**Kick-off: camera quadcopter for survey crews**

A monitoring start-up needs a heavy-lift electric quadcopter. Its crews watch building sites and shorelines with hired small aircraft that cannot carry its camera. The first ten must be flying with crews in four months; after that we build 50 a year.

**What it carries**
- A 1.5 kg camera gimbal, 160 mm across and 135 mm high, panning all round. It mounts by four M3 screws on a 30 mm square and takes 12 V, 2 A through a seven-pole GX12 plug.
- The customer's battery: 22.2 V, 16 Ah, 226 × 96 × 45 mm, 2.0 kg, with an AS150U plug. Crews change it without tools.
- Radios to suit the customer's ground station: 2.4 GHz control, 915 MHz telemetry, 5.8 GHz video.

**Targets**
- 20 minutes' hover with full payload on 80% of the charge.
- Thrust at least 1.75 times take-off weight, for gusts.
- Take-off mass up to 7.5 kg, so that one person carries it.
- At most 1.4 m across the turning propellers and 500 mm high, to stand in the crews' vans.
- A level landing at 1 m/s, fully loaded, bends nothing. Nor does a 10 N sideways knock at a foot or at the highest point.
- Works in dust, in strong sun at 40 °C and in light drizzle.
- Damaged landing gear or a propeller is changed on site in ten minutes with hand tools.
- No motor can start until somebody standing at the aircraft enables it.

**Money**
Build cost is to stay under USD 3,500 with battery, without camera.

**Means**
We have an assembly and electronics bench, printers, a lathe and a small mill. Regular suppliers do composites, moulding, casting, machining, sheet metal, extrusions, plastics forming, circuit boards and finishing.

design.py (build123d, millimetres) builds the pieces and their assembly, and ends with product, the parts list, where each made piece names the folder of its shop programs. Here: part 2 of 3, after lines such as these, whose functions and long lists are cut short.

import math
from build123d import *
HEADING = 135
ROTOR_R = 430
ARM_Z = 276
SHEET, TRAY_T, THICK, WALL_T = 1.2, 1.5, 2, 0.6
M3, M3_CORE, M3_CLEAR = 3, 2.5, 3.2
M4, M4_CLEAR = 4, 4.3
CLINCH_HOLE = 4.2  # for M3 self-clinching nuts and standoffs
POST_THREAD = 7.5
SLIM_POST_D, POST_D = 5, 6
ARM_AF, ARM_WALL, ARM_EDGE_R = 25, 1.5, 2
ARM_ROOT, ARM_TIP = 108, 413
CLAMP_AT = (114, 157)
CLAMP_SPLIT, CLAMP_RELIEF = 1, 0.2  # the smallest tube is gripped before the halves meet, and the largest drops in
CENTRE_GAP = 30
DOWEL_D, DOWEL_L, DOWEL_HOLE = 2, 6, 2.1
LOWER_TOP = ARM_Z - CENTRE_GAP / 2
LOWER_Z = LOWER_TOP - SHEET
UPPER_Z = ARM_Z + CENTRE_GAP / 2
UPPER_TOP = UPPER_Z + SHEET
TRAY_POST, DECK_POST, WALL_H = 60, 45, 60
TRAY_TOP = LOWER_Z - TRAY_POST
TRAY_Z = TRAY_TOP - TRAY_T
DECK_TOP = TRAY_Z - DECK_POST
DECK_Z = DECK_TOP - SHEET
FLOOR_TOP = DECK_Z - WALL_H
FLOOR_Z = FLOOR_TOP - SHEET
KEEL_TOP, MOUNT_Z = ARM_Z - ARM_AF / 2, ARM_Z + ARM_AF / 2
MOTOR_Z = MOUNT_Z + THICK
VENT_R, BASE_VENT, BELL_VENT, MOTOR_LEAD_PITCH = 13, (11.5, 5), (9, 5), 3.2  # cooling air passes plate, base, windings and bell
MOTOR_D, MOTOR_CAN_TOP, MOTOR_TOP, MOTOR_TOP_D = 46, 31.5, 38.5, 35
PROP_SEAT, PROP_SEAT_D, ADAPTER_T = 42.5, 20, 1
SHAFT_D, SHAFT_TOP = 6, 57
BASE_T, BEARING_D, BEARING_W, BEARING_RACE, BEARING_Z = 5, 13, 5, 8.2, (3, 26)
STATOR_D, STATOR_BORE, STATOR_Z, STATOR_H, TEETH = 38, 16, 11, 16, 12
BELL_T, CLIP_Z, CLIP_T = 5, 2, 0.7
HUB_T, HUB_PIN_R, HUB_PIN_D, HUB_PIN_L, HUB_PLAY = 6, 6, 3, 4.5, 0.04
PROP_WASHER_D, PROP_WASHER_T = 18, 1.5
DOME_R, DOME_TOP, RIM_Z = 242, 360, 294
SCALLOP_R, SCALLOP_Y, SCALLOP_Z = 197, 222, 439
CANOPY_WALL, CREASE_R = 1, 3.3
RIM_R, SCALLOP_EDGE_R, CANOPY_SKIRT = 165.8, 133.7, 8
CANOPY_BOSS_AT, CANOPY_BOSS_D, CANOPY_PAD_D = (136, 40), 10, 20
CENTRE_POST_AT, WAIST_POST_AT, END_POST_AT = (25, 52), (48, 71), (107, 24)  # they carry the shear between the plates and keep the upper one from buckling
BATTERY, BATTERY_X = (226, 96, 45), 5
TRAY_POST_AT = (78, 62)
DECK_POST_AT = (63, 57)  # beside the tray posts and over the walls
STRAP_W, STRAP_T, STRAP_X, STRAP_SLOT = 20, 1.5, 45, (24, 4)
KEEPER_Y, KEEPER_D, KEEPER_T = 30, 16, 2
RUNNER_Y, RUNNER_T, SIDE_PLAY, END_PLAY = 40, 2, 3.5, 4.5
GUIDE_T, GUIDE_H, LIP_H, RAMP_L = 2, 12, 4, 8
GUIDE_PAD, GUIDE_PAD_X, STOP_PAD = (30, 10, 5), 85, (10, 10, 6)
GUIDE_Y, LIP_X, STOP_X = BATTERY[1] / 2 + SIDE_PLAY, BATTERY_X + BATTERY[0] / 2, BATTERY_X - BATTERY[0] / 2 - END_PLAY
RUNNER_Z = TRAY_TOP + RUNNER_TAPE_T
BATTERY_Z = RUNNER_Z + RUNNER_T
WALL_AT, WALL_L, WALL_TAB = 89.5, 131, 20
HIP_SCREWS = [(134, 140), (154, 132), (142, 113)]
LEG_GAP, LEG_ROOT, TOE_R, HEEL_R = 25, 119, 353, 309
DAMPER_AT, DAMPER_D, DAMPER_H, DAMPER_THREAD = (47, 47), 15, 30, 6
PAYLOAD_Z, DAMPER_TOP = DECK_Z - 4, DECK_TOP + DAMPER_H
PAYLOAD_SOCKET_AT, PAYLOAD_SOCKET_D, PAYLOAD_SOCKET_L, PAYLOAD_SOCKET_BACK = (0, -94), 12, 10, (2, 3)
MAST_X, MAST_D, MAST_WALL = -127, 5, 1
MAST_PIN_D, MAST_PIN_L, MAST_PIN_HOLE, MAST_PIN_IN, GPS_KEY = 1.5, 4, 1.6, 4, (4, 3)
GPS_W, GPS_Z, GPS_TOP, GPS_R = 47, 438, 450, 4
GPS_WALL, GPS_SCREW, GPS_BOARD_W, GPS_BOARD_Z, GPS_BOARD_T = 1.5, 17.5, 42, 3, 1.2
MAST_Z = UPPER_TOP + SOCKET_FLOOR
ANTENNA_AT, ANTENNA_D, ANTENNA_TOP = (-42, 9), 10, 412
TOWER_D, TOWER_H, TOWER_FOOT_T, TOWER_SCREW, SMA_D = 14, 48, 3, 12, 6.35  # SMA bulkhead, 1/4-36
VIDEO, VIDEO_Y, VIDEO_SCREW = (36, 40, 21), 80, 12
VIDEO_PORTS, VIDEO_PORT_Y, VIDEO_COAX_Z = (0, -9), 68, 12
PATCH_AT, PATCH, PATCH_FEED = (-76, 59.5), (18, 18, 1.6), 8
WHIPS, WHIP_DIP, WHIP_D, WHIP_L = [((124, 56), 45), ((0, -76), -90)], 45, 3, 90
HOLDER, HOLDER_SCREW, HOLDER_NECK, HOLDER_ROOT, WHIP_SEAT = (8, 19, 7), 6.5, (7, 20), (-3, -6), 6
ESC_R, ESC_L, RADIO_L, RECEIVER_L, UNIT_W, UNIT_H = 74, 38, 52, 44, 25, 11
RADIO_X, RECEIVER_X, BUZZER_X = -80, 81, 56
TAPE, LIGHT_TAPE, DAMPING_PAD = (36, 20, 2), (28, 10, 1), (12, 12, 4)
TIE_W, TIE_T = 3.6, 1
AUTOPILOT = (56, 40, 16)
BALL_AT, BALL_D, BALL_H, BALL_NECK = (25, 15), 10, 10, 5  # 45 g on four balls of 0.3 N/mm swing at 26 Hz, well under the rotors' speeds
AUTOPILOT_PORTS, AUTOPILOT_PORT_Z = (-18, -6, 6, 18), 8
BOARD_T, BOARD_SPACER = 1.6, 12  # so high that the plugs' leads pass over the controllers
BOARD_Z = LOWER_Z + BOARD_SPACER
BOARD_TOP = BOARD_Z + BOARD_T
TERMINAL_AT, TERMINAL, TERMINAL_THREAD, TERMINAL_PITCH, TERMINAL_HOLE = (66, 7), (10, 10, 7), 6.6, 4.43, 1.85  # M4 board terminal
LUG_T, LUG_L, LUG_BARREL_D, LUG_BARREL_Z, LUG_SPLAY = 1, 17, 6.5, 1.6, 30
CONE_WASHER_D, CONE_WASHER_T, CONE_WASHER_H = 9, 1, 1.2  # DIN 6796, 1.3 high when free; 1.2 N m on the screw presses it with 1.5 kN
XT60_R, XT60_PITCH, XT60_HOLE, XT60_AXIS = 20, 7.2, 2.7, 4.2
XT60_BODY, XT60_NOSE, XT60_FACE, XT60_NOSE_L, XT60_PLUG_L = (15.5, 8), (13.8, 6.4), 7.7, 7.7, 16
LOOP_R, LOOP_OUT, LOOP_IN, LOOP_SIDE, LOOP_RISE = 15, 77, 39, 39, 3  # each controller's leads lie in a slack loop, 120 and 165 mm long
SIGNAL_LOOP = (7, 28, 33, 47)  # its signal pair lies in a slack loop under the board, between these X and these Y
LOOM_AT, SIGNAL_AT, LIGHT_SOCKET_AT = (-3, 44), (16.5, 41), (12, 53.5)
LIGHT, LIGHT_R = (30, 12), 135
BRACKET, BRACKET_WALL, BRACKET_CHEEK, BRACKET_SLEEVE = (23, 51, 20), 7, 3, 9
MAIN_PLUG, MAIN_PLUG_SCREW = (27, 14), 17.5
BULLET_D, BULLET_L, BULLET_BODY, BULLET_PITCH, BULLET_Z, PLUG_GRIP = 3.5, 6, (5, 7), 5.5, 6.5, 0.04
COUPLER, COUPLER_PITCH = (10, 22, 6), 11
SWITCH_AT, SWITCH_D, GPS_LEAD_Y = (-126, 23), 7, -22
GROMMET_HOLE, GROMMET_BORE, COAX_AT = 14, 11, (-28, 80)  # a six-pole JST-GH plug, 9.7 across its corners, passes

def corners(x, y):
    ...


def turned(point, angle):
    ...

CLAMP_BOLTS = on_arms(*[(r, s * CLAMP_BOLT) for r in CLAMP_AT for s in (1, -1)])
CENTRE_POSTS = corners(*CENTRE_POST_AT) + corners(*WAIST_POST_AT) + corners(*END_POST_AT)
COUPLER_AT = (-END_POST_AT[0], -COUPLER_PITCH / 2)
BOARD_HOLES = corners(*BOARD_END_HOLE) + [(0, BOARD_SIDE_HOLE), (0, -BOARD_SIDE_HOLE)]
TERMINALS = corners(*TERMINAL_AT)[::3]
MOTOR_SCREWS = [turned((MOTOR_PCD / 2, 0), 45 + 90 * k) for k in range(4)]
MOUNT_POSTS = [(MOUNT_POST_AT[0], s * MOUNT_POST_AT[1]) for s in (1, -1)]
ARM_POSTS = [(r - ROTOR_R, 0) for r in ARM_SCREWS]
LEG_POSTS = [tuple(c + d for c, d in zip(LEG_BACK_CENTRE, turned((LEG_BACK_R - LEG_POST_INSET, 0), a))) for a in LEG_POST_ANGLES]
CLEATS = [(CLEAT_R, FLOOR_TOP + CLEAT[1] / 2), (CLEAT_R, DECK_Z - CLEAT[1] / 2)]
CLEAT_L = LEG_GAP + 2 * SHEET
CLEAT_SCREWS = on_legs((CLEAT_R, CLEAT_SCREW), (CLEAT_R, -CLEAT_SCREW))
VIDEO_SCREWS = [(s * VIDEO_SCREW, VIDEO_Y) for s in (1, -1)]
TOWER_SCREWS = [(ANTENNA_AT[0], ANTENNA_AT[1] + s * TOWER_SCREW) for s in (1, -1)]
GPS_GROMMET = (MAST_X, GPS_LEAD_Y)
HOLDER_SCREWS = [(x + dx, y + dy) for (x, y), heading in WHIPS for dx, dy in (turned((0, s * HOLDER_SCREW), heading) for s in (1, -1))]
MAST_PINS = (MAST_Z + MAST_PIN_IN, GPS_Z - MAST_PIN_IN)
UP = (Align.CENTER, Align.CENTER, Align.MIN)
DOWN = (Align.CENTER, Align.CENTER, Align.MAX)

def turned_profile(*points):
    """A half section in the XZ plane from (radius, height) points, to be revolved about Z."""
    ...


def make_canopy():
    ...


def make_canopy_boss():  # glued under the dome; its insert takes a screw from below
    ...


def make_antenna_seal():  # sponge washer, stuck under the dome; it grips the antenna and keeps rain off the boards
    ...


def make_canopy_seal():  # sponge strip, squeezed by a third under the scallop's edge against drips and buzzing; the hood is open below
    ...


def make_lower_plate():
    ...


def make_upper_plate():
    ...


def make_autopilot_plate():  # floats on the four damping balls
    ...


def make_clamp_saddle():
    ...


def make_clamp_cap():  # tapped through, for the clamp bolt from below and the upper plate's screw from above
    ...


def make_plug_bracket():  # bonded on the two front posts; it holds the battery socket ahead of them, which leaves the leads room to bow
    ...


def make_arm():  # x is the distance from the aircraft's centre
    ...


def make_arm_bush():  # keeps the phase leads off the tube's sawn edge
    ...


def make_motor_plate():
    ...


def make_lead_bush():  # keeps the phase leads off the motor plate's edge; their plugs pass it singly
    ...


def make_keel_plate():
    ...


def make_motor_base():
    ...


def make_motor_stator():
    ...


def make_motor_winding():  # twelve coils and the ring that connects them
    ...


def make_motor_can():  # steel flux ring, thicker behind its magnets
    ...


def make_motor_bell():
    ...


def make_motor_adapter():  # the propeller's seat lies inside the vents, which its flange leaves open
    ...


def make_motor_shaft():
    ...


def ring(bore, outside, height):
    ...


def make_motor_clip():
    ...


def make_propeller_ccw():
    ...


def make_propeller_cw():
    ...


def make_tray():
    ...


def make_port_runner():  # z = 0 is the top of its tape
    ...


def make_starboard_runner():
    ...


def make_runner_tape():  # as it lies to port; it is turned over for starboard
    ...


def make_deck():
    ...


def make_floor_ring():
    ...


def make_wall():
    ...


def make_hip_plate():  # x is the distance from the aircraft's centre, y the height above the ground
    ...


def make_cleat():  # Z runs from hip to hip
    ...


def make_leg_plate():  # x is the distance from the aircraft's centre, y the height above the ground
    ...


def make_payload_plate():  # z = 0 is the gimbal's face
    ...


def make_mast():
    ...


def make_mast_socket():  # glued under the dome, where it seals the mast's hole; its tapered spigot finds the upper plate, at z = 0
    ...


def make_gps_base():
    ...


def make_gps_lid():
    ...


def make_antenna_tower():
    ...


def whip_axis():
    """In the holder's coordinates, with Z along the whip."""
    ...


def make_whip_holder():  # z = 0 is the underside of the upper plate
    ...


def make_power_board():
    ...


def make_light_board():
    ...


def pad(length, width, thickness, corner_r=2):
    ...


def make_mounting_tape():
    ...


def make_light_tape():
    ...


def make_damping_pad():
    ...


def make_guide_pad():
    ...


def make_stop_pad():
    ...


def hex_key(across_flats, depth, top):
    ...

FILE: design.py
def button_screw(length, d=M3):
    head, height, flat, rim, tip = 0.95 * d, 0.55 * d, 0.43 * d, d / 12, 0.12 * d
    key = hex_key(d / 2 + 0.5, 0.36 * d, height)
    with BuildPart() as screw:
        with BuildSketch(Plane.XZ):
            with BuildLine():
                Polyline((flat, height), (0, height), (0, -length), (d / 2 - tip, -length), (d / 2, tip - length), (d / 2, 0), (head, 0), (head, rim))
                RadiusArc((head, rim), (flat, height), -d)
            make_face()
        revolve(axis=Axis.Z)
        add(key, mode=Mode.SUBTRACT)
    return screw.part


def tapping_screw(d, length):
    head, height = 0.95 * d, 0.83 * d
    with BuildPart() as screw:
        revolve(turned_profile((0, height), (0, -length), (0.2, -length), (d / 2, 0.8 * d - length), (d / 2, 0), (head, 0), (head, 0.6 * height), (0.65 * head, height)), Axis.Z)
        with Locations((0, 0, height)):
            Box(d, 0.5, 0.9, align=DOWN, mode=Mode.SUBTRACT)
            Box(0.5, d, 0.9, align=DOWN, mode=Mode.SUBTRACT)
    return screw.part


def nut(thread, across_flats, height):
    with BuildPart() as part:
        with BuildSketch():
            RegularPolygon(across_flats / 2, 6, major_radius=False)
            Circle(thread / 2, mode=Mode.SUBTRACT)
        extrude(amount=height)
    return part.part


def lock_nut(thread, across_flats, height, collar):
    body, r = nut(thread, across_flats, height), across_flats / 2 - 0.2
    with BuildPart() as part:
        add(body)
        revolve(turned_profile((thread / 2, height), (r, height), (r, collar - 0.4), (r - 0.4, collar), (thread / 2, collar)), Axis.Z)
    return part.part


def post(diameter, length):  # a round standoff with spanner flats at its middle, tapped M3 at both ends
    with BuildPart() as bar:
        Cylinder(diameter / 2, length, align=UP)
        chamfer(bar.edges().filter_by(GeomType.CIRCLE), 0.3)
        with Locations((0, 0, 0), (0, 0, length)):
            Cylinder(M3 / 2, 2 * POST_THREAD, mode=Mode.SUBTRACT)
        with Locations((0, 0, length / 2)):
            with GridLocations(diameter, 1, 2, 1):
                Box(1, diameter, 5, mode=Mode.SUBTRACT)
    return bar.part


def dowel(diameter, length):
    with BuildPart() as pin:
        Cylinder(diameter / 2, length, align=UP)
        chamfer(pin.edges().filter_by(GeomType.CIRCLE), diameter / 10)
    return pin.part


def make_terminal_washer():  # conical spring washer as tightened
    bore, rim, rise = M4_CLEAR / 2, CONE_WASHER_D / 2, CONE_WASHER_H - CONE_WASHER_T
    with BuildPart() as washer:
        revolve(turned_profile((bore, rise), (rim - 0.5, 0), (rim, 0), (rim, CONE_WASHER_T), (bore + 0.5, CONE_WASHER_H), (bore, CONE_WASHER_H)), Axis.Z)
    return washer.part


def make_insert():
    with BuildPart() as insert:
        revolve(turned_profile((M3 / 2, 0), (M3 / 2, -5), (2, -5), (2, 0)), Axis.Z)
    return insert.part


def make_battery():
    with BuildPart() as battery:
        Box(*BATTERY, align=UP)
        fillet(battery.edges(), 3)
    return battery.part


def band(width, low, high, r, thickness, breadth):
    """A closed band about X round a rectangle."""
    with BuildPart() as loop:
        with BuildSketch(Plane.YZ):
            with Locations((0, (low + high) / 2)):
                RectangleRounded(width + 2 * thickness, high - low + 2 * thickness, r + thickness)
                RectangleRounded(width, high - low, r, mode=Mode.SUBTRACT)
        extrude(amount=breadth / 2, both=True)
    return loop.part


def make_battery_strap():
    loop = band(BATTERY[1], TRAY_Z - BATTERY_Z, BATTERY[2], 1, STRAP_T, STRAP_W)
    with BuildPart() as strap:
        add(loop)
        with Locations((0, -BATTERY[1] / 2 - STRAP_T - 1, BATTERY[2] / 2)):
            Box(STRAP_W + 4, 2.4, 14)
    return strap.part


def make_strap_keeper():  # a hook dot under the lower plate; the slackened strap clings to it and stays open for the pack
    with BuildPart() as keeper:
        Cylinder(KEEPER_D / 2, KEEPER_T, align=UP)
    return keeper.part


def make_cable_tie():  # z = 0 is the face of the plate
    loop = band(UNIT_W, -SHEET, TAPE[2] + UNIT_H, 0.5, TIE_T, TIE_W)
    with BuildPart() as tie:
        add(loop)
        with Locations((0, 8, TAPE[2] + UNIT_H + 0.5)):
            Box(6, 6, 4, align=UP)
    return tie.part


def case(length):
    with BuildPart() as body:
        Box(length, UNIT_W, UNIT_H, align=UP)
        fillet(body.edges().filter_by(Axis.X), 1.5)
    return body.part


def make_speed_controller():  # three sockets for 3.5 mm bullets at the motor's end
    body = case(ESC_L)
    with BuildPart() as controller:
        add(body)
        with Locations((0, 0, UNIT_H)):
            with GridLocations(1, 3, 1, 7):
                Box(ESC_L - 12, 1.6, 2.5, align=DOWN, mode=Mode.SUBTRACT)
        with BuildSketch(Plane.YZ.offset(ESC_L / 2)):
            with Locations((0, BULLET_Z)):
                with GridLocations(BULLET_PITCH, 1, 3, 1):
                    Circle(BULLET_D / 2)
        extrude(amount=-BULLET_L - 0.5, mode=Mode.SUBTRACT)
    return controller.part


def make_motor_plug():  # a sleeved bullet
    pin, (body, length) = (BULLET_D + PLUG_GRIP) / 2, BULLET_BODY
    with BuildPart() as plug:
        revolve(turned_profile((0, -BULLET_L), (pin - 0.5, -BULLET_L), (pin, 0.5 - BULLET_L), (pin, 0), (body / 2, 0), (body / 2, length), (0, length)), Axis.Z)
    return plug.part


def xt60_section(x, width, height):
    """The plug's keyed outline, with two corners cut off on the minus side."""
    with BuildSketch(Plane.YZ.offset(x)) as section:
        with Locations((0, XT60_AXIS)):
            Rectangle(width, height)
        chamfer(section.vertices().group_by(Axis.X)[0], height / 4)
    return section.sketch


def make_controller_socket():  # XT60PW female, x = 0 at its pins
    nose = xt60_section(XT60_FACE, *XT60_NOSE)
    with BuildPart() as socket:
        with Locations((XT60_FACE, 0)):
            Box(XT60_FACE + 2, XT60_BODY[0], 2 * XT60_AXIS, align=(Align.MAX, Align.CENTER, Align.MIN))
        extrude(nose, amount=XT60_NOSE_L)
        with GridLocations(1, XT60_PITCH, 1, 2):
            Cylinder(XT60_HOLE / 2 - 0.1, BOARD_T + 1, align=DOWN)
    return socket.part


def make_controller_plug():  # XT60 male on the controller's leads
    body, mouth = xt60_section(XT60_FACE, *XT60_BODY), xt60_section(XT60_FACE, *[size - PLUG_GRIP for size in XT60_NOSE])
    with BuildPart() as plug:
        extrude(body, amount=XT60_PLUG_L)
        extrude(mouth, amount=XT60_NOSE_L + 0.3, mode=Mode.SUBTRACT)
    return plug.part


def make_terminal():
    with BuildPart() as terminal:
        Box(*TERMINAL, align=UP)
        with Locations((0, 0, TERMINAL[2])):
            Hole(M4 / 2, TERMINAL_THREAD)
        with GridLocations(TERMINAL_PITCH, TERMINAL_PITCH, 3, 3):
            Box(1.1, 1.1, BOARD_T + 1, align=DOWN)
    return terminal.part


def make_lug():  # crimped on the battery socket's leads
    barrel = TERMINAL[0] / 2 + 2
    with BuildPart() as lug:
        with BuildSketch():
            Circle(4.5)
            Rectangle(barrel + 1, 4, align=(Align.MIN, Align.CENTER))
            Circle(M4_CLEAR / 2, mode=Mode.SUBTRACT)
        extrude(amount=LUG_T)
        with BuildSketch(Plane.YZ.offset(barrel)):
            with Locations((0, LUG_BARREL_Z)):
                Circle(LUG_BARREL_D / 2)
        extrude(amount=LUG_L - barrel)
    return lug.part


def make_gps_coupler():  # two JST-GH sockets, facing aft
    with BuildPart() as coupler:
        Box(*COUPLER, align=UP)
        with Locations((-COUPLER[0] / 2, 0, COUPLER[2] / 2)):
            with GridLocations(1, COUPLER_PITCH, 1, 2):
                Box(8, 8, 4.4, mode=Mode.SUBTRACT)
    return coupler.part


def radio_case(length):
    body = case(length)
    with BuildPart() as radio:
        add(body)
        with Locations((length / 2, 0, UNIT_H / 2)):
            Box(5, 10, 4, mode=Mode.SUBTRACT)
    return radio.part


def make_autopilot():  # four JST-GH sockets a side and one in front
    with BuildPart() as autopilot:
        with BuildSketch():
            RectangleRounded(*AUTOPILOT[:2], 4)
        extrude(amount=AUTOPILOT[2])
        chamfer(autopilot.edges().group_by(Axis.Z)[-1], 2)
        with Locations(*[(x, s * AUTOPILOT[1] / 2, AUTOPILOT_PORT_Z) for x in AUTOPILOT_PORTS for s in (1, -1)], (AUTOPILOT[0] / 2, 0, AUTOPILOT_PORT_Z)):
            Box(8, 8, 4.4, mode=Mode.SUBTRACT)
    return autopilot.part


def make_buzzer():
    with BuildPart() as buzzer:
        revolve(turned_profile((0, 0), (9, 0), (9, 7), (8, 8), (1.5, 8), (1.5, 6), (0, 6)), Axis.Z)
    return buzzer.part


def make_video_transmitter():
    with BuildPart() as unit:
        Box(*VIDEO, align=UP)
        fillet(unit.edges().filter_by(Axis.Z), 2)
        with Locations((VIDEO_SCREW, 0), (-VIDEO_SCREW, 0)):
            Cylinder(M3 / 2, POST_THREAD, align=UP, mode=Mode.SUBTRACT)
        with Locations(*[(x, VIDEO_PORT_Y - VIDEO_Y, VIDEO[2]) for x in VIDEO_PORTS]):
            Box(7, 4.4, 6, mode=Mode.SUBTRACT)
    return unit.part


def make_video_antenna():  # a patch that looks down from under the floor
    return pad(*PATCH, 0.5)


def make_gps_module():  # board, patch antenna and compass
    with BuildPart() as module:
        with BuildSketch():
            RectangleRounded(GPS_BOARD_W, GPS_BOARD_W, 3)
            with Locations((GPS_BOARD_W / 2, 0)):
                Rectangle(2 * GPS_KEY[1], GPS_KEY[0], mode=Mode.SUBTRACT)
            with Locations(*corners(GPS_SCREW, GPS_SCREW)):
                Circle(1.25, mode=Mode.SUBTRACT)
        extrude(amount=GPS_BOARD_T)
        with Locations((0, 0, GPS_BOARD_T)):
            Box(25, 25, 4, align=UP)
    return module.part


def make_antenna():
    length, r = ANTENNA_TOP - UPPER_TOP - TOWER_H - 3, ANTENNA_D / 2
    with BuildPart() as antenna:
        revolve(turned_profile((SMA_D / 2, 0), (r, 0), (r, length), (0, length), (0, 6), (SMA_D / 2, 6)), Axis.Z)
        fillet(antenna.edges().sort_by(Axis.Z)[-1], 2)
    return antenna.part


def bulkhead(thread, length, flange, flange_t, tail, tail_l):
    """A panel part: its thread rises from the shoulder at z = 0."""
    with BuildPart() as part:
        revolve(turned_profile((0, length), (0, -flange_t - tail_l), (tail / 2, -flange_t - tail_l), (tail / 2, -flange_t), (flange / 2, -flange_t), (flange / 2, 0), (thread / 2, 0), (thread / 2, length)), Axis.Z)
    return part.part


def make_payload_socket():  # the mouth with its key and seven pins is at the threaded end, the solder tail at the other
    body, mouth, depth = bulkhead(PAYLOAD_SOCKET_D, PAYLOAD_SOCKET_L, 15, PAYLOAD_SOCKET_BACK[0], 11, PAYLOAD_SOCKET_BACK[1]), 4.7, 7
    with BuildPart() as socket:
        add(body)
        with BuildSketch(Plane.XY.offset(PAYLOAD_SOCKET_L)):
            Circle(mouth)
            with Locations((0, mouth)):
                Circle(0.8, mode=Mode.SUBTRACT)
        extrude(amount=-depth, mode=Mode.SUBTRACT)
        with Locations(*[(x, y, PAYLOAD_SOCKET_L - depth) for x, y in [(0, 0)] + [turned((2.8, 0), 60 * k) for k in range(6)]]):
            Cylinder(0.5, depth - 1.5, align=UP)
    return socket.part


def make_whip():  # its last 31 mm radiate
    with BuildPart() as whip:
        Cylinder(WHIP_D / 2, WHIP_L, align=UP)
        fillet(whip.edges().sort_by(Axis.Z)[-1], 1)
    return whip.part


def make_safety_switch():
    body = bulkhead(SWITCH_D, 6, 10, 8, 5, 3)
    with BuildPart() as switch:
        add(body)
        Cylinder(2.2, 9, align=UP)
    return switch.part


def make_battery_socket():  # AS150U male, x = 0 at the flange's back; its outline and ears are approximate
    with BuildPart() as socket:
        with BuildSketch(Plane.YZ):
            SlotCenterToCenter(2 * MAIN_PLUG_SCREW, MAIN_PLUG[1] + 3)
            with Locations((MAIN_PLUG_SCREW, 0), (-MAIN_PLUG_SCREW, 0)):
                Circle(1.6, mode=Mode.SUBTRACT)
        extrude(amount=2.5)
        with BuildSketch(Plane.YZ):
            RectangleRounded(*MAIN_PLUG, 1.5)
        extrude(amount=-14)
        with BuildSketch(Plane.YZ.offset(2.5)):
            RectangleRounded(MAIN_PLUG[0] - 2, MAIN_PLUG[1] - 2, 1)
        extrude(amount=-10, mode=Mode.SUBTRACT)
    return socket.part


def make_battery_plug():  # AS150U female; its outline is approximate
    with BuildPart() as plug:
        with BuildSketch(Plane.YZ):
            RectangleRounded(*MAIN_PLUG, 1.5)
        extrude(amount=20)
        with BuildSketch(Plane.YZ):
            RectangleRounded(MAIN_PLUG[0] - 2 + PLUG_GRIP, MAIN_PLUG[1] - 2 + PLUG_GRIP, 1)
        extrude(amount=-10)
    return plug.part


def make_damper():
    with BuildPart() as damper:
        r = DAMPER_D / 2
        revolve(turned_profile((0, 0), (r, 0), (r, 3), (r - 2, 9), (r - 2, DAMPER_H - 9), (r, DAMPER_H - 3), (r, DAMPER_H), (0, DAMPER_H)), Axis.Z)
        with Locations((0, 0, 0), (0, 0, DAMPER_H)):
            Cylinder(M4 / 2, 2 * DAMPER_THREAD, mode=Mode.SUBTRACT)
    return damper.part


def make_damping_ball():  # hollow; a button at each end is pulled through its plate
    neck, belly, half = BALL_NECK / 2, BALL_D / 2, BALL_H / 2
    upper = [(belly, 1.5), (belly - 1.2, half), (neck, half), (neck, half + SHEET), (neck + 1, half + SHEET), (neck + 0.2, half + SHEET + 1.2),
             (neck - 1, half + SHEET + 1.2), (neck - 1, half - 1), (belly - 2, half - 1), (belly - 1, 1.3)]
    with BuildPart() as ball:
        revolve(turned_profile(*[(r, half + z) for r, z in upper], *[(r, half - z) for r, z in reversed(upper)]), Axis.Z)
    return ball.part


def make_grommet():
    bore, hole = GROMMET_BORE / 2, GROMMET_HOLE / 2
    with BuildPart() as grommet:
        revolve(turned_profile((bore, -1.5), (hole + 0.3, -1.5), (hole + 1, 0), (hole, 0), (hole, SHEET), (hole + 1.5, SHEET), (hole + 1, SHEET + 1.5), (bore, SHEET + 1.5)), Axis.Z)
    return grommet.part


# ---------------------------------------------------------------- where each copy sits

BODY = Rot(0, 0, HEADING)
ARMS = [BODY * Rot(0, 0, 45 + 90 * k) for k in range(4)]  # front left, rear left, rear right, front right
LEGS = [BODY * Rot(0, 0, 90 * k) for k in range(4)]
HUBS = [arm * Pos(ROTOR_R, 0, 0) for arm in ARMS]
MOTORS = [hub * Pos(0, 0, MOTOR_Z) for hub in HUBS]
ROTORS = [motor * Rot(0, 0, 90) for motor in MOTORS]
FLIP, LEVEL = Rot(180, 0, 0), Rot(0, 0, 0)
LEG_SIDES = [leg * Rot(90, 0, 0) for leg in LEGS]  # X outward, Y up, Z across the leg
ALONG_X = Rot(0, 0, 90) * Rot(90, 0, 0)  # a piece's Y up and its Z along X
UNITS = [arm * Pos(ESC_R, 0, LOWER_TOP) for arm in ARMS] + [BODY * Pos(x, 0, UPPER_TOP) * Rot(0, 0, a) for x, a in ((RADIO_X, 90), (RECEIVER_X, -90))]
LOOP_SIDES = [-1, 1, -1, 1]  # each controller's leads loop toward nose or tail, and the head of its tie lies on the other side
TIES = [unit * Rot(0, 0, 90 + 90 * side) for unit, side in zip(UNITS, LOOP_SIDES)] + UNITS[4:]
BRACKET_FACE = END_POST_AT[0] + BRACKET[0]
CARRIER_TOP, BUZZER_Z = UPPER_TOP + BALL_H + SHEET, UPPER_TOP + DAMPING_PAD[2]
AUTOPILOT_Z = CARRIER_TOP + TAPE[2]
HOLDERS = [BODY * Pos(x, y, UPPER_Z) * Rot(0, 0, heading) for (x, y), heading in WHIPS]
PAD_Z = BATTERY_Z + GUIDE_H / 2 + 1
TOWER_TOP = UPPER_TOP + TOWER_H
SOCKETS = [arm * Pos(XT60_R, 0, BOARD_TOP) for arm in ARMS]
TERMINAL_TOP = BOARD_TOP + TERMINAL[2]
LUGS = [BODY * Pos(x, y, TERMINAL_TOP) * Rot(0, 0, math.copysign(LUG_SPLAY, y)) for x, y in TERMINALS]
DOME_INSIDE = DOME_R - CANOPY_WALL
UNDER_ANTENNA = (BODY * Pos(0, 0, DOME_TOP - DOME_R) * Rot(0, 0, math.degrees(math.atan2(*ANTENNA_AT[::-1])))
                 * Rot(0, math.degrees(math.asin(math.hypot(*ANTENNA_AT) / DOME_INSIDE)), 0) * Pos(0, 0, DOME_INSIDE - 0.1))
# The outer dowel stays in its saddle's web; the inner one is flush under the plate and stands up into the tube
DOWELS = ((CLAMP_AT[0], LOWER_Z), (CLAMP_AT[1], KEEL_TOP - CLAMP_RELIEF - DOWEL_L))


def at(points, z, turn=LEVEL, frames=(BODY,)):
    return [frame * Pos(x, y, z) * turn for frame in frames for x, y in points]


def both_sides(points, half):
    return [side * turn * Pos(x, s * y, half) for side in LEG_SIDES for turn, s in ((LEVEL, 1), (FLIP, -1)) for x, y in points]


MIDDLE = [(0, 0)]
PLACES = {
    "Floor ring": at(MIDDLE, FLOOR_Z),
    "Leg plate": [side * Pos(0, 0, z) for side in LEG_SIDES for z in (LEG_GAP / 2, -LEG_GAP / 2 - SHEET)],
    "Leg post": at(LEG_POSTS + HIP_SCREWS, -LEG_GAP / 2, frames=LEG_SIDES),
    "Leg screw": both_sides(LEG_POSTS, CLEAT_L / 2),
    "Hip plate": [side * Pos(0, 0, z) for side in LEG_SIDES for z in (CLEAT_L / 2, -CLEAT_L / 2 - SHEET)],
    "Hip screw": both_sides(HIP_SCREWS, CLEAT_L / 2 + SHEET),
    "Cleat": at(CLEATS, 0, frames=LEG_SIDES),
    "Cleat screw": both_sides(CLEATS, CLEAT_L / 2 + SHEET),
    "Floor screw": at(CLEAT_SCREWS, FLOOR_Z, FLIP),
    "Wall": at([(WALL_AT - WALL_T / 2, 0)], FLOOR_TOP, ALONG_X, ARMS),
    "Deck": at(MIDDLE, DECK_Z),
    "Deck screw": at(CLEAT_SCREWS, DECK_TOP),
    "Deck post": at(corners(*DECK_POST_AT), DECK_TOP),
    "Deck post screw": at(corners(*DECK_POST_AT), DECK_Z, FLIP) + at(corners(*DECK_POST_AT), TRAY_TOP),
    "Damper": at(corners(*DAMPER_AT), DECK_TOP),
    "Damper screw": at(corners(*DAMPER_AT), DECK_Z, FLIP) + at(corners(*DAMPER_AT), DAMPER_TOP + THICK),
    "Payload plate": at(MIDDLE, PAYLOAD_Z),
    "Payload socket": at([PAYLOAD_SOCKET_AT], DECK_TOP, FLIP),
    "Payload socket nut": at([PAYLOAD_SOCKET_AT], DECK_Z, FLIP),
    "Video transmitter": at([(0, VIDEO_Y)], DECK_TOP),
    "Video screw": at(VIDEO_SCREWS, DECK_Z, FLIP),
    "Video antenna": at([PATCH_AT], FLOOR_Z - PATCH[2]),
    "Tray": at(MIDDLE, TRAY_Z),
    "Tray post": at(corners(*TRAY_POST_AT), TRAY_TOP),
    "Tray screw": at(corners(*TRAY_POST_AT), TRAY_Z, FLIP) + at(corners(*TRAY_POST_AT), LOWER_TOP),
    "Runner tape": at(MIDDLE, TRAY_TOP) + at(MIDDLE, RUNNER_Z, FLIP),
    "Port runner": at(MIDDLE, RUNNER_Z),
    "Starboard runner": at(MIDDLE, RUNNER_Z),
    "Guide pad": [BODY * Pos(x, y, PAD_Z) * Rot(math.copysign(90, y), 0, 0) for x, y in corners(GUIDE_PAD_X, GUIDE_Y)],
    "Stop pad": at([(STOP_X, s * (RUNNER_Y + STOP_PAD[0] / 2)) for s in (1, -1)], PAD_Z, ALONG_X),
    "Battery": at([(BATTERY_X, 0)], BATTERY_Z),
    "Battery strap": at([(STRAP_X, 0), (-STRAP_X, 0)], BATTERY_Z),
    "Strap keeper": at(corners(STRAP_X, KEEPER_Y), LOWER_Z, FLIP),
    "Lower plate": at(MIDDLE, LOWER_Z),
    "Board spacer": at(BOARD_HOLES, LOWER_Z),
    "Power board": at(MIDDLE, BOARD_Z),
    "Board screw": at(BOARD_HOLES, BOARD_TOP),
    "Controller socket": SOCKETS,
    "Controller plug": SOCKETS,
    "Terminal": at(TERMINALS, BOARD_TOP),
    "Lug": LUGS,
    "Terminal washer": at(TERMINALS, TERMINAL_TOP + LUG_T),
    "Terminal screw": at(TERMINALS, TERMINAL_TOP + LUG_T + CONE_WASHER_H),
    "Mounting tape": UNITS + at(MIDDLE, CARRIER_TOP),
    "Cable tie": TIES,
    "Speed controller": [unit * Pos(0, 0, TAPE[2]) for unit in UNITS[:4]],
    "Motor plug": at([(ESC_L / 2, k * BULLET_PITCH) for k in (-1, 0, 1)], TAPE[2] + BULLET_Z, ALONG_X, UNITS[:4]),
    "Telemetry radio": [UNITS[4] * Pos(0, 0, TAPE[2])],
    "Receiver": [UNITS[5] * Pos(0, 0, TAPE[2])],
    "Light tape": at([(LIGHT_R, 0)], LOWER_Z, FLIP, ARMS),
    "Port light": at([(LIGHT_R, 0)], LOWER_Z - LIGHT_TAPE[2], FLIP, ARMS[:2]),
    "Starboard light": at([(LIGHT_R, 0)], LOWER_Z - LIGHT_TAPE[2], FLIP, ARMS[2:]),
    "Centre post": at(CENTRE_POSTS, LOWER_TOP),
    "Centre screw": at(CENTRE_POSTS, LOWER_Z, FLIP) + at(CENTRE_POSTS, UPPER_TOP),
    "Plug bracket": at([(END_POST_AT[0], 0)], ARM_Z),
    "Battery socket": at([(BRACKET_FACE, 0)], ARM_Z),
    "Battery socket screw": at([(BRACKET_FACE + 2.5, s * MAIN_PLUG_SCREW) for s in (1, -1)], ARM_Z, ALONG_X),
    "Battery plug": at([(BRACKET_FACE + 2.5, 0)], ARM_Z),
    "Clamp saddle": at([(r, 0) for r in CLAMP_AT], ARM_Z, FLIP * ALONG_X, ARMS),
    "Saddle dowel": [arm * Pos(r, 0, z) for arm in ARMS for r, z in DOWELS],
    "Clamp cap": at([(r, 0) for r in CLAMP_AT], ARM_Z, ALONG_X, ARMS),
    "Clamp bolt": at(CLAMP_BOLTS, LOWER_Z, FLIP),
    "Cap screw": at(CLAMP_BOLTS, UPPER_TOP),
    "Arm": at(MIDDLE, ARM_Z, frames=ARMS),
    "Arm bush": [arm * Pos(r, 0, ARM_Z) * Rot(0, side * 90, 0) for arm in ARMS for r, side in ((ARM_ROOT, -1), (ARM_TIP, 1))],
    "Arm post": at(ARM_POSTS, KEEL_TOP, frames=HUBS),
    "Mount post": at(MOUNT_POSTS, KEEL_TOP, frames=HUBS),
    "Motor plate": at(MIDDLE, MOUNT_Z, frames=HUBS),
    "Lead bush": at([(-VENT_R, 0)], MOTOR_Z, frames=HUBS),
    "Keel plate": at(MIDDLE, KEEL_TOP - SHEET, frames=HUBS),
    "Mount screw": at(ARM_POSTS + MOUNT_POSTS, MOTOR_Z, frames=HUBS),
    "Keel screw": at(ARM_POSTS + MOUNT_POSTS, KEEL_TOP - SHEET, FLIP, HUBS),
    "Motor screw": at(MOTOR_SCREWS, MOUNT_Z, FLIP, HUBS),
    "Motor base": MOTORS,
    "Motor stator": at(MIDDLE, STATOR_Z, frames=MOTORS),
    "Motor winding": at(MIDDLE, STATOR_Z, frames=MOTORS),
    "Bearing outer ring": [motor * Pos(0, 0, z) for motor in MOTORS for z in BEARING_Z],
    "Bearing inner ring": [rotor * Pos(0, 0, z) for rotor in ROTORS for z in BEARING_Z],
    "Motor shaft": ROTORS,
    "Motor shim": at(MIDDLE, CLIP_Z + CLIP_T, frames=ROTORS),
    "Motor clip": at(MIDDLE, CLIP_Z, frames=ROTORS),
    "Motor can": ROTORS,
    "Motor bell": ROTORS,
    "Motor adapter": at(MIDDLE, MOTOR_TOP, frames=ROTORS),
    "Propeller CW": at(MIDDLE, PROP_SEAT, frames=ROTORS[::2]),
    "Propeller CCW": at(MIDDLE, PROP_SEAT, frames=ROTORS[1::2]),
    "Propeller washer": at(MIDDLE, PROP_SEAT + HUB_T, frames=ROTORS),
    "Propeller nut": at(MIDDLE, PROP_SEAT + HUB_T + PROP_WASHER_T, frames=ROTORS),
    "Upper plate": at(MIDDLE, UPPER_Z),
    "Grommet": at([GPS_GROMMET], UPPER_Z) + at([COAX_AT], DECK_Z),
    "Damping pad": at([(BUZZER_X, 0)], UPPER_TOP) + at([COUPLER_AT], LOWER_TOP),
    "GPS coupler": at([COUPLER_AT], LOWER_TOP + DAMPING_PAD[2]),
    "Damping ball": at(corners(*BALL_AT), UPPER_TOP),
    "Autopilot plate": at(MIDDLE, CARRIER_TOP - SHEET),
    "Autopilot": at(MIDDLE, AUTOPILOT_Z),
    "Buzzer": at([(BUZZER_X, 0)], BUZZER_Z),
    "Whip holder": HOLDERS,
    "Holder screw": at(HOLDER_SCREWS, UPPER_TOP),
    "Control antenna": [holder * whip_axis() * Pos(0, 0, WHIP_SEAT) for holder in HOLDERS],
    "Safety switch": at([SWITCH_AT], UPPER_TOP, FLIP),
    "Safety switch nut": at([SWITCH_AT], UPPER_Z, FLIP),
    "Antenna tower": at([ANTENNA_AT], UPPER_TOP),
    "Tower screw": at(TOWER_SCREWS, UPPER_TOP + TOWER_FOOT_T),
    "Tower nut": at(TOWER_SCREWS, UPPER_Z, FLIP),
    "Antenna jack": at([ANTENNA_AT], TOWER_TOP - 2),
    "Antenna jack nut": at([ANTENNA_AT], TOWER_TOP),
    "Antenna": at([ANTENNA_AT], TOWER_TOP + 3),
    "Mast socket": at([(MAST_X, 0)], UPPER_TOP),
    "Mast pin": [BODY * Pos(MAST_X + MAST_D / 2 - MAST_WALL, 0, z) * Rot(0, 90, 0) for z in MAST_PINS],
    "Mast": at([(MAST_X, 0)], MAST_Z),
    "GPS base": at([(MAST_X, 0)], GPS_Z),
    "GPS module": at([(MAST_X, 0)], GPS_Z + GPS_BOARD_Z),
    "GPS lid": at([(MAST_X, 0)], GPS_Z),
    "GPS screw": at(corners(GPS_SCREW, GPS_SCREW), GPS_Z, FLIP, [BODY * Pos(MAST_X, 0, 0)]),
    "Canopy seal": at([(0, SCALLOP_Y - SCALLOP_EDGE_R)], UPPER_TOP, frames=LEGS[::2]),
    "Canopy": at(MIDDLE, RIM_Z),
    "Antenna seal": [UNDER_ANTENNA * FLIP],
    "Canopy boss": [BODY * Pos(x, y, UPPER_TOP) * Rot(0, 0, math.degrees(math.atan2(y, x))) for x, y in corners(*CANOPY_BOSS_AT)],
    "Canopy insert": at(corners(*CANOPY_BOSS_AT), UPPER_TOP, FLIP),
    "Canopy screw": at(corners(*CANOPY_BOSS_AT), UPPER_Z, FLIP),
}


def placed(name, piece):
    return [place * piece for place in PLACES[name]]


def copies(name, part=0, parts=1):
    """The names of a piece's copies, or of one of so many equal shares of them."""
    share = len(PLACES[name]) // parts
    return [f"{name}-{n + 1}" for n in range(part * share, (part + 1) * share)]

def place_of(copy):
    name, _, number = copy.rpartition("-")
    return PLACES[name][int(number) - 1]


def point(frame, *xyz):
    return [round(v, 3) for v in (frame * Pos(*xyz)).position]


def way(frame, *xyz):
    return [round(v, 4) for v in ((frame * Pos(*xyz)).position - frame.position).normalized()]


ABOVE, BELOW, AHEAD = [0, 0, 1], [0, 0, -1], way(BODY, 1, 0, 0)


def put(names, side=ABOVE, travel=30):
    return [{"put": copies(names) if isinstance(names, str) else names, "from": side, "travel": travel}]


def drive(names, travel=16):
    """Screws, nuts and plugs go in along their own axes; those that point one way share a step."""
    sides = {}
    for copy in copies(names) if isinstance(names, str) else names:
        sides.setdefault(tuple(way(place_of(copy), 0, 0, 1)), []).append(copy)
    return [{"put": some, "from": list(side), "travel": travel} for side, some in sides.items()]


def group(name, first, steps, side=ABOVE, travel=60):
    return [{"group": name, "steps": [{"put": [first]}, *steps]}, *put(["@" + name], side, travel)]


def lead(d, finish, frame, *route, radius=None):
    """A cable along straight runs, with bends between them: of 3.5 diameters' radius, unless another is given."""
    route = [Vector(p) for p in route]
    runs = [(b - a).normalized() for a, b in zip(route, route[1:])]
    through = [(route[0], runs[0])]
    for corner, before, after in zip(route[1:], runs, runs[1:]):
        reach = (radius or 3.5 * d) * math.tan(math.radians(before.get_angle(after)) / 2)
        through += [(corner - before * reach, before), (corner + after * reach, after)]
    through.append((route[-1], runs[-1]))
    return {"d": d, "finish": finish + " rubber", "through": [["airframe", point(frame, *p), way(frame, *v)] for p, v in through]}


def tapped(points, z0, z1, d=M3, pitch=0.5, male=False):
    return [{"male": male, "d": d, "pitch": pitch, "from": [x, y, z0], "to": [x, y, z1]} for x, y in points]


if __name__ == "__main__":
    m3x6, m3x8, m3x10 = (button_screw(length) for length in (6, 8, 10))
    assembly = Compound(children=[
        *placed("Floor ring", make_floor_ring()),  # Floor ring
        *placed("Leg plate", make_leg_plate()),  # Leg plate
        *placed("Leg post", post(SLIM_POST_D, LEG_GAP)),  # Leg post
        *placed("Leg screw", m3x6),  # Leg screw
        *placed("Hip plate", make_hip_plate()),  # Hip plate
        *placed("Hip screw", m3x8),  # Hip screw
        *placed("Cleat", make_cleat()),  # Cleat
        *placed("Cleat screw", m3x6),  # Cleat screw
        *placed("Floor screw", m3x8),  # Floor screw
        *placed("Wall", make_wall()),  # Wall
        *placed("Deck", make_deck()),  # Deck
        *placed("Deck screw", m3x8),  # Deck screw
        *placed("Deck post", post(POST_D, DECK_POST)),  # Deck post
        *placed("Deck post screw", m3x8),  # Deck post screw
        *placed("Damper", make_damper()),  # Damper
        *placed("Damper screw", button_screw(6, M4)),  # Damper screw
        *placed("Payload plate", make_payload_plate()),  # Payload plate
        *placed("Payload socket", make_payload_socket()),  # Payload socket
        *placed("Payload socket nut", nut(PAYLOAD_SOCKET_D, 15, 2.5)),  # Payload socket nut
        *placed("Video transmitter", make_video_transmitter()),  # Video transmitter
        *placed("Video screw", m3x6),  # Video screw
        *placed("Video antenna", make_video_antenna()),  # Video antenna
        *placed("Tray", make_tray()),  # Tray
        *placed("Tray post", post(POST_D, TRAY_POST)),  # Tray post
        *placed("Tray screw", m3x8),  # Tray screw
        *placed("Runner tape", make_runner_tape()),  # Runner tape
        *placed("Port runner", make_port_runner()),  # Port runner
        *placed("Starboard runner", make_starboard_runner()),  # Starboard runner
        *placed("Guide pad", make_guide_pad()),  # Guide pad
        *placed("Stop pad", make_stop_pad()),  # Stop pad
        *placed("Battery", make_battery()),  # Battery
        *placed("Battery strap", make_battery_strap()),  # Battery strap
        *placed("Strap keeper", make_strap_keeper()),  # Strap keeper
        *placed("Lower plate", make_lower_plate()),  # Lower plate
        *placed("Board spacer", ring(M3, CLINCH_HOLE, BOARD_SPACER)),  # Board spacer
        *placed("Power board", make_power_board()),  # Power board
        *placed("Board screw", m3x6),  # Board screw
        *placed("Controller socket", make_controller_socket()),  # Controller socket
        *placed("Controller plug", make_controller_plug()),  # Controller plug
        *placed("Terminal", make_terminal()),  # Terminal
        *placed("Lug", make_lug()),  # Lug
        *placed("Terminal washer", make_terminal_washer()),  # Terminal washer
        *placed("Terminal screw", button_screw(8, M4)),  # Terminal screw
        *placed("Mounting tape", make_mounting_tape()),  # Mounting tape
        *placed("Cable tie", make_cable_tie()),  # Cable tie
        *placed("Speed controller", make_speed_controller()),  # Speed controller
        *placed("Motor plug", make_motor_plug()),  # Motor plug
        *placed("Telemetry radio", radio_case(RADIO_L)),  # Telemetry radio
        *placed("Receiver", radio_case(RECEIVER_L)),  # Receiver
        *placed("Light tape", make_light_tape()),  # Light tape
        *placed("Port light", make_light_board()),  # Port light
        *placed("Starboard light", make_light_board()),  # Starboard light
        *placed("Centre post", post(SLIM_POST_D, CENTRE_GAP)),  # Centre post
        *placed("Centre screw", m3x6),  # Centre screw
        *placed("Plug bracket", make_plug_bracket()),  # Plug bracket
        *placed("Battery socket", make_battery_socket()),  # Battery socket
        *placed("Battery socket screw", tapping_screw(2.9, 9.5)),  # Battery socket screw
        *placed("Battery plug", make_battery_plug()),  # Battery plug
        *placed("Clamp saddle", make_clamp_saddle()),  # Clamp saddle
        *placed("Saddle dowel", dowel(DOWEL_D, DOWEL_L)),  # Saddle dowel
        *placed("Clamp cap", make_clamp_cap()),  # Clamp cap
        *placed("Clamp bolt", button_screw(25)),  # Clamp bolt
        *placed("Cap screw", m3x6),  # Cap screw
        *placed("Arm", make_arm()),  # Arm
        *placed("Arm bush", make_arm_bush()),  # Arm bush
        *placed("Arm post", post(SLIM_POST_D, ARM_AF)),  # Arm post
        *placed("Mount post", post(POST_D, ARM_AF)),  # Mount post
        *placed("Motor plate", make_motor_plate()),  # Motor plate
        *placed("Lead bush", make_lead_bush()),  # Lead bush
        *placed("Keel plate", make_keel_plate()),  # Keel plate
        *placed("Mount screw", m3x8),  # Mount screw
        *placed("Keel screw", m3x6),  # Keel screw
        *placed("Motor screw", m3x8),  # Motor screw
        *placed("Motor base", make_motor_base()),  # Motor base
        *placed("Motor stator", make_motor_stator()),  # Motor stator
        *placed("Motor winding", make_motor_winding()),  # Motor winding
        *placed("Bearing outer ring", ring(BEARING_RACE + 0.4, BEARING_D, BEARING_W)),  # Bearing outer ring
        *placed("Bearing inner ring", ring(SHAFT_D, BEARING_RACE, BEARING_W)),  # Bearing inner ring
        *placed("Motor shaft", make_motor_shaft()),  # Motor shaft
        *placed("Motor shim", ring(SHAFT_D, 8, BEARING_Z[0] - CLIP_Z - CLIP_T)),  # Motor shim
        *placed("Motor clip", make_motor_clip()),  # Motor clip
        *placed("Motor can", make_motor_can()),  # Motor can
        *placed("Motor bell", make_motor_bell()),  # Motor bell
        *placed("Motor adapter", make_motor_adapter()),  # Motor adapter
        *placed("Propeller CW", make_propeller_cw()),  # Propeller CW
        *placed("Propeller CCW", make_propeller_ccw()),  # Propeller CCW
        *placed("Propeller washer", ring(M4_CLEAR, PROP_WASHER_D, PROP_WASHER_T)),  # Propeller washer
        *placed("Propeller nut", lock_nut(M4, 7, 3.2, 5)),  # Propeller nut
        *placed("Upper plate", make_upper_plate()),  # Upper plate
        *placed("Grommet", make_grommet()),  # Grommet
        *placed("Damping pad", make_damping_pad()),  # Damping pad
        *placed("GPS coupler", make_gps_coupler()),  # GPS coupler
        *placed("Damping ball", make_damping_ball()),  # Damping ball
        *placed("Autopilot plate", make_autopilot_plate()),  # Autopilot plate
        *placed("Autopilot", make_autopilot()),  # Autopilot
        *placed("Buzzer", make_buzzer()),  # Buzzer
        *placed("Whip holder", make_whip_holder()),  # Whip holder
        *placed("Holder screw", tapping_screw(2.2, 6.5)),  # Holder screw
        *placed("Control antenna", make_whip()),  # Control antenna
        *placed("Safety switch", make_safety_switch()),  # Safety switch
        *placed("Safety switch nut", nut(SWITCH_D, 10, 2)),  # Safety switch nut
        *placed("Antenna tower", make_antenna_tower()),  # Antenna tower
        *placed("Tower screw", m3x10),  # Tower screw
        *placed("Tower nut", lock_nut(M3, 5.5, 2.4, 4)),  # Tower nut
        *placed("Antenna jack", bulkhead(SMA_D, 11, 9, 2, 4, 8)),  # Antenna jack
        *placed("Antenna jack nut", nut(SMA_D, 8, 2)),  # Antenna jack nut
        *placed("Antenna", make_antenna()),  # Antenna
        *placed("Mast socket", make_mast_socket()),  # Mast socket
        *placed("Mast pin", dowel(MAST_PIN_D, MAST_PIN_L)),  # Mast pin
        *placed("Mast", make_mast()),  # Mast
        *placed("GPS base", make_gps_base()),  # GPS base
        *placed("GPS module", make_gps_module()),  # GPS module
        *placed("GPS lid", make_gps_lid()),  # GPS lid
        *placed("GPS screw", tapping_screw(2.2, 9.5)),  # GPS screw
        *placed("Canopy seal", make_canopy_seal()),  # Canopy seal
        *placed("Canopy", make_canopy()),  # Canopy
        *placed("Antenna seal", make_antenna_seal()),  # Antenna seal
        *placed("Canopy boss", make_canopy_boss()),  # Canopy boss
        *placed("Canopy insert", make_insert()),  # Canopy insert
        *placed("Canopy screw", m3x6),  # Canopy screw
    ])

    CARBON, BLACK, BRIGHT, BLACKENED = "#202124 plastic", "black plastic", "aluminium", "blackened steel"
    ANODISED = "#202124 anodised aluminium"
    MOTOR = "brushless outrunner motor 46 x 42, 300 rpm/V, 22.2 V 30 A"
    ROTOR_NAMES = ["front left rotor", "rear left rotor", "rear right rotor", "front right rotor"]
    SENSES = [-1, 1, -1, 1]
    PROPELLERS = ["Propeller CW-1", "Propeller CCW-1", "Propeller CW-2", "Propeller CCW-2"]
    MOTOR_FIXED = ["Motor base", "Motor stator", "Motor winding", "Bearing outer ring"]
    MOTOR_TURNING = ["Bearing inner ring", "Motor shaft", "Motor shim", "Motor clip", "Motor can", "Motor bell", "Motor adapter"]
    UNIT_COPIES = copies("Speed controller") + ["Telemetry radio-1", "Receiver-1"]
    RUNNERS = ["Port runner-1", "Starboard runner-1"]
    LIGHTS = copies("Port light") + copies("Starboard light")
    UNIT_PLATES = 4 * ["Lower plate-1"] + 2 * ["Upper plate-1"] + ["Autopilot plate-1"]

    def made(material, finish, *names):
        return {name: {"folder": name.lower().replace(" ", "_"), "material": material, "finish": finish} for name in names}

    def standard(size, finish, *names):
        return {name: {"bought": size, "finish": finish} for name in names}

    def unit(name, finish, grams, **more):
        return {"bought": name, "finish": finish, "grams": grams, **more}

    def of_motor(names, k):
        return [copy for name in names for copy in copies(name, k, 4)]

    def standoff(diameter, length, finish, grams):
        return unit(f"round standoff {diameter} x {length} with spanner flats, M3 female both ends", finish, grams, material="aluminium 6061-T6",
                    threads=tapped(MIDDLE, 0, POST_THREAD) + tapped(MIDDLE, length, length - POST_THREAD))

    def leg_steps(k):
        """Each leg is built with its hips and cleats, and slides in between deck and floor as one stiff unit."""
        plates, hips, posts = (copies(name, k, 4) for name in ("Leg plate", "Hip plate", "Leg post"))
        near, far = way(LEG_SIDES[k], 0, 0, 1), way(LEG_SIDES[k], 0, 0, -1)
        leg, hip, cleat = ([copies(name, 2 * k + side, 8) for side in (0, 1)] for name in ("Leg screw", "Hip screw", "Cleat screw"))
        steps = put(posts, far) + drive(leg[0]) + put(hips[:1], near) + drive(hip[0]) + put(copies("Cleat", k, 4), far) + drive(cleat[0])
        steps += put(plates[1:], far) + drive(leg[1]) + put(hips[1:], far) + drive(hip[1] + cleat[1])
        return group(f"leg {k + 1}", plates[0], steps, way(LEGS[k], 1, 0, 0), 20) + drive(copies("Floor screw", k, 4) + copies("Deck screw", k, 4))

    def arm_steps(k):
        """Each arm is clamped before the next is laid in; until then its tip lies on a rest."""
        screws = copies("Mount screw", k, 4)
        steps = put(copies("Arm post", k, 4), ABOVE, 40) + drive(copies("Arm bush", k, 4))
        steps += put(copies("Motor plate", k, 4)) + drive(screws[:2]) + put(copies("Lead bush", k, 4)) + put(copies("Mount post", k, 4), BELOW) + drive(screws[2:])
        steps += put(of_motor(MOTOR_FIXED + MOTOR_TURNING, k)) + drive(copies("Motor screw", k, 4), 40)
        steps += put(copies("Keel plate", k, 4), BELOW) + drive(copies("Keel screw", k, 4))
        saddles = [step for n in (2 * k + 1, 2 * k + 2) for step in group(f"saddle {n}", f"Clamp saddle-{n}", put([f"Saddle dowel-{n}"], BELOW, 10), ABOVE, 30)]
        return saddles + group(f"arm {k + 1}", f"Arm-{k + 1}", steps) + put(copies("Clamp cap", k, 4)) + drive(copies("Clamp bolt", k, 4), 30)

    PORT_Z, PORT_Y, RADIO_Z, VIDEO_PORT_Z = AUTOPILOT_Z + AUTOPILOT_PORT_Z, AUTOPILOT[1] / 2 - 4, UPPER_TOP + TAPE[2] + UNIT_H / 2, DECK_TOP + VIDEO[2] - 3
    ESC_FACE, LEAD_R, LIGHT_Z = ESC_R - ESC_L / 2, ROTOR_R - VENT_R, LOWER_Z - LIGHT_TAPE[2] - BOARD_T - 2
    JST_Z, CROSSING_Z, BESIDE_LOOM = BOARD_TOP + 2, UPPER_Z - 4.5, LOOM_AT[0] + 6.5
    SOCKET_BACK, TAIL_Z = BRACKET_FACE - 14, UPPER_TOP + 18
    POLES, QUARTERS = (("red", 1), ("black", -1)), corners(1, 1)
    # Colour, place across the arm at the plug, in the tube and under the motor, and height in the tube
    PHASES = (("black", -BULLET_PITCH, -7, -MOTOR_LEAD_PITCH, ARM_Z + 1), ("yellow", 0, 6, 0, ARM_Z - 4.5), ("red", BULLET_PITCH, 7.5, MOTOR_LEAD_PITCH, ARM_Z + 2))
    PHASE_Z, COUPLER_X, COUPLER_Z = LOWER_TOP + TAPE[2] + BULLET_Z, COUPLER_AT[0] - 1, LOWER_TOP + DAMPING_PAD[2] + COUPLER[2] / 2

    def in_each_quarter(d, finish, *route):
        return [lead(d, finish, BODY, *[(u * x, v * y, z) for x, y, z in route]) for u, v in QUARTERS]

    def battery_lead(d, colour, y):
        z, turn = BATTERY_Z + BATTERY[2] / 2, BRACKET_FACE + 45
        return lead(d, colour, BODY, (LIP_X, y, z), (turn, y, z), (turn, y, ARM_Z), (BRACKET_FACE + 22.5, y, ARM_Z))

    def socket_lead(colour, s):
        """From the lug it bows outward to the battery socket, so that neither pulls on the other."""
        x, y = TERMINAL_AT
        splayed = [(x + dx, s * (y + dy), TERMINAL_TOP + LUG_BARREL_Z) for dx, dy in (turned((r, 0), LUG_SPLAY) for r in (LUG_L, LUG_L + 13.5))]
        return lead(5.5, colour, BODY, *splayed, (SOCKET_BACK - 7.5, s * y, ARM_Z), (SOCKET_BACK, s * y, ARM_Z), radius=16.5)

    def controller_lead(arm, side, colour, s):
        """From the plug out over the controller, round and down beside it, and back under the board into its end."""
        inward, plug, high, low = s * side * XT60_PITCH / 2, XT60_R + XT60_FACE + XT60_PLUG_L, BOARD_TOP + XT60_AXIS, LOWER_TOP + TAPE[2] + 3
        out, back, wide = LOOP_OUT - inward, LOOP_IN + inward, LOOP_SIDE - inward
        route = [(plug, inward, high), (plug + 4, inward, high), (out, inward, high + LOOP_RISE), (out, wide, low + LOOP_RISE), (back, wide, low), (back, inward, low), (ESC_FACE, inward, low)]
        return lead(3.5, colour, arm, *[(r, side * across, z) for r, across, z in route], radius=LOOP_R - inward)

    def signal_route():
        """From the controller in under the board, round and out again, and up into its socket."""
        inner, outer, near, far = SIGNAL_LOOP
        (x, y), low = turned((ESC_FACE, 10), 45), LOWER_TOP + TAPE[2] + 2
        return [(x, y, low), (x - y + near, near, low), (inner, near, low), (inner, far, low), (outer, far, low), (outer, SIGNAL_AT[1], JST_Z), (*SIGNAL_AT, JST_Z)]

    def whip_lead(k, *route):
        """From the receiver along the route, down through a window and into the holder's back."""
        seat, back = ((BODY.inverse() * HOLDERS[k] * whip_axis() * Pos(0, 0, z)).position for z in (WHIP_SEAT, -3.5))
        rise = back - Vector(*turned((12, 0), WHIPS[k][1]))
        return lead(1.4, "grey", BODY, *route, (rise.X, rise.Y, RADIO_Z), rise, back, seat)

    def down_to_payload(dx, dy, z):
        x, y = PAYLOAD_SOCKET_AT[0] + dx, PAYLOAD_SOCKET_AT[1] + dy
        return [(3 * x, dy - 68, z), (3 * x, dy - 68, TRAY_Z - 5), (x, y, DECK_TOP + 18), (x, y, DECK_TOP + sum(PAYLOAD_SOCKET_BACK))]

    product = {
        "name": "Heavy-lift monitoring quadcopter",
        "yearly": 50,
        "pieces": {
            **made("aluminium 7075-T6", ANODISED, "Lower plate", "Upper plate", "Motor plate", "Keel plate", "Tray", "Deck", "Floor ring", "Hip plate", "Leg plate", "Mast",
                   "Autopilot plate"),
            **made("aluminium 6061-T6", ANODISED, "Wall", "Cleat", "Clamp saddle", "Clamp cap"),
            **made("aluminium 5052-H32", ANODISED, "Payload plate"),
            **made("aluminium 6063-T6", ANODISED, "Arm"),
            **made("ASA", "white plastic", "Canopy"),
            **made("PA12", "#343b48 plastic", "GPS base", "GPS lid"),
            **made("PA12", BLACK, "Canopy boss", "Mast socket", "Antenna tower", "Plug bracket", "Arm bush", "Lead bush", "Port runner", "Starboard runner", "Whip holder"),
            **made("foam", "black foam", "Canopy seal", "Antenna seal", "Mounting tape", "Light tape", "Runner tape", "Damping pad", "Guide pad", "Stop pad"),
            **made("FR4", "green plastic", "Power board", "Port light", "Starboard light"),
            **standard("ISO7380 M3x6", BLACKENED, "Leg screw", "Cleat screw", "Video screw", "Board screw", "Centre screw", "Keel screw", "Cap screw", "Canopy screw"),
            **standard("ISO7380 M3x8", BLACKENED, "Hip screw", "Floor screw", "Deck screw", "Deck post screw", "Tray screw", "Motor screw"),
            **standard("ISO7380 M3x8", "stainless steel", "Mount screw"),
            **standard("ISO7380 M3x10", BLACKENED, "Tower screw"),
            **standard("ISO7380 M3x25", BLACKENED, "Clamp bolt"),
            **standard("ISO7380 M4x6", BLACKENED, "Damper screw"),
            **standard("ISO7380 M4x8", "zinc steel", "Terminal screw"),
            **standard("ISO10511 M3", BLACKENED, "Tower nut"),
            **standard("ISO10511 M4", "stainless steel", "Propeller nut"),
            **standard("ISO2338 2x6", "stainless steel", "Saddle dowel"),
            **standard("ISO2338 1.5x4", "stainless steel", "Mast pin"),
            **standard("STANDOFF M3x12", "stainless steel", "Board spacer"),  # the hardened kind, which clinches in 7075
            **standard("TAPPING 2.9x9.5", BLACKENED, "Battery socket screw"),
            **standard("TAPPING 2.2x9.5", BLACKENED, "GPS screw"),
            **standard("TAPPING 2.2x6.5", BLACKENED, "Holder screw"),
            **standard("INSERT M3x5", "brass", "Canopy insert"),
            "Leg post": standoff(SLIM_POST_D, LEG_GAP, BRIGHT, 1),
            "Arm post": standoff(SLIM_POST_D, ARM_AF, BRIGHT, 1),
            "Mount post": standoff(POST_D, ARM_AF, BRIGHT, 1.6),
            "Centre post": standoff(SLIM_POST_D, CENTRE_GAP, BRIGHT, 1.3),
            "Tray post": standoff(POST_D, TRAY_POST, BRIGHT, 4.3),
            "Deck post": standoff(POST_D, DECK_POST, ANODISED, 3.1),
            "Motor base": unit(MOTOR, "#8a877c paint", 24, threads=tapped(MOTOR_SCREWS, 0, BASE_T)),
            "Motor stator": unit(MOTOR, "steel", 48),
            "Motor winding": unit(MOTOR, "copper", 26),
            "Bearing outer ring": unit(MOTOR, "steel", 1.7),
            "Bearing inner ring": unit(MOTOR, "steel", 1),
            "Motor shaft": unit(MOTOR, "steel", 10.5, threads=tapped(MIDDLE, SHAFT_TOP, PROP_SEAT + HUB_T - 2, M4, 0.7, True)),
            "Motor shim": unit(MOTOR, "brass", 0.05),
            "Motor clip": unit(MOTOR, BLACKENED, 0.3),
            "Motor can": unit(MOTOR, "#8a877c paint", 42),
            "Motor bell": unit(MOTOR, BRIGHT, 14),
            "Motor adapter": unit(MOTOR, ANODISED, 5),
            "Propeller CW": unit("carbon propeller 20 x 6 inch, clockwise", CARBON, 44),
            "Propeller CCW": unit("carbon propeller 20 x 6 inch, anticlockwise", CARBON, 44),
            "Propeller washer": unit("propeller cover washer 4 x 18 x 1.5", ANODISED, 1, material="aluminium 6061-T6"),
            "Speed controller": unit("brushless speed controller (ESC) 22.2 V 40 A, 60 A peak, with heat sink and three motor sockets", "#2a4f9c paint", 29),
            "Controller socket": unit("XT60PW board socket 45 A, 60 A peak", "yellow plastic", 4),
            "Controller plug": unit("XT60 plug 45 A, 60 A peak", "yellow plastic", 3.5),
            "Terminal": unit("board terminal M4 85 A, tinned brass", "steel", 4.5, threads=tapped(MIDDLE, TERMINAL[2], TERMINAL[2] - TERMINAL_THREAD, M4, 0.7)),
            "Lug": unit("ring lug M4 for 6 mm2, tinned copper", "steel", 2),
            "Terminal washer": unit("conical spring washer DIN 6796 M4", "zinc steel", 0.4, material="spring steel"),
            "Motor plug": unit("gold bullet plug 3.5 mm 50 A, sleeved", BLACK, 0.8),
            "Battery": unit("smart lithium polymer battery 6S 22.2 V 16 Ah 355 Wh 15C, with protection board, balancer, thermistor and data lead", BLACK, 2000),
            "Battery strap": unit("hook-and-loop strap 20 mm with buckle", "black fabric", 7.5, material="fabric"),
            "Strap keeper": unit("self-adhesive hook dot 16 mm", "black fabric", 0.15, material="fabric"),
            "Battery socket": unit("AS150U panel connector 70 A, 150 A peak, four signal pins", "yellow plastic", 20),
            "Battery plug": unit("AS150U anti-spark plug 70 A, 150 A peak, four signal pins", "yellow plastic", 17),
            "Autopilot": unit("autopilot 5 V 2 W with gyroscopes, accelerometers and barometer", "#55595f plastic", 40),
            "Telemetry radio": unit("telemetry radio 915 MHz 5 V 0.5 W", BLACK, 22),
            "Receiver": unit("control receiver 2.4 GHz 5 V 0.3 W, diversity, with two U.FL antenna sockets", BLACK, 14),
            "Control antenna": unit("whip antenna 2.4 GHz 3 x 90, with coax and U.FL plug", BLACK, 2),
            "GPS module": unit("GNSS receiver with patch antenna and compass 5 V 0.2 W", "#c9b48a plastic", 17),
            "Video transmitter": unit("video transmitter 5.8 GHz 12 V 4 W", "#4a4e58 paint", 38,
                                      threads=tapped([(VIDEO_SCREW, 0), (-VIDEO_SCREW, 0)], 0, POST_THREAD)),
            "Video antenna": unit("patch antenna 5.8 GHz 18 x 18 with coax, self-adhesive", "#b4c23c plastic", 3),
            "Buzzer": unit("piezo buzzer 5 V 0.1 W", BLACK, 3),
            "Safety switch": unit("panel push button M7 with lamp, 5 V", "red plastic", 3, threads=tapped(MIDDLE, 0, 6, SWITCH_D, 0.75, True)),
            "Safety switch nut": unit("panel nut M7 x 0.75", "steel", 0.6, threads=tapped(MIDDLE, 0, 2, SWITCH_D, 0.75)),
            "Antenna": unit("stub antenna 915 MHz, SMA", "#3a3a3a plastic", 8, threads=tapped(MIDDLE, 0, 6, SMA_D, 0.706)),
            "Antenna jack": unit("SMA bulkhead jack 1/4-36", "brass", 3, threads=tapped(MIDDLE, 0, 11, SMA_D, 0.706, True)),
            "Antenna jack nut": unit("SMA nut 1/4-36", "brass", 0.4, threads=tapped(MIDDLE, 0, 2, SMA_D, 0.706)),
            "Payload socket": unit("GX12 seven-pole panel socket 3 A", "steel", 7, threads=tapped(MIDDLE, 0, PAYLOAD_SOCKET_L, PAYLOAD_SOCKET_D, 1, True)),
            "Payload socket nut": unit("panel nut M12 x 1", "steel", 1.5, threads=tapped(MIDDLE, 0, 2.5, PAYLOAD_SOCKET_D, 1)),
            "GPS coupler": unit("JST-GH six-pole coupler", BLACK, 1.5),
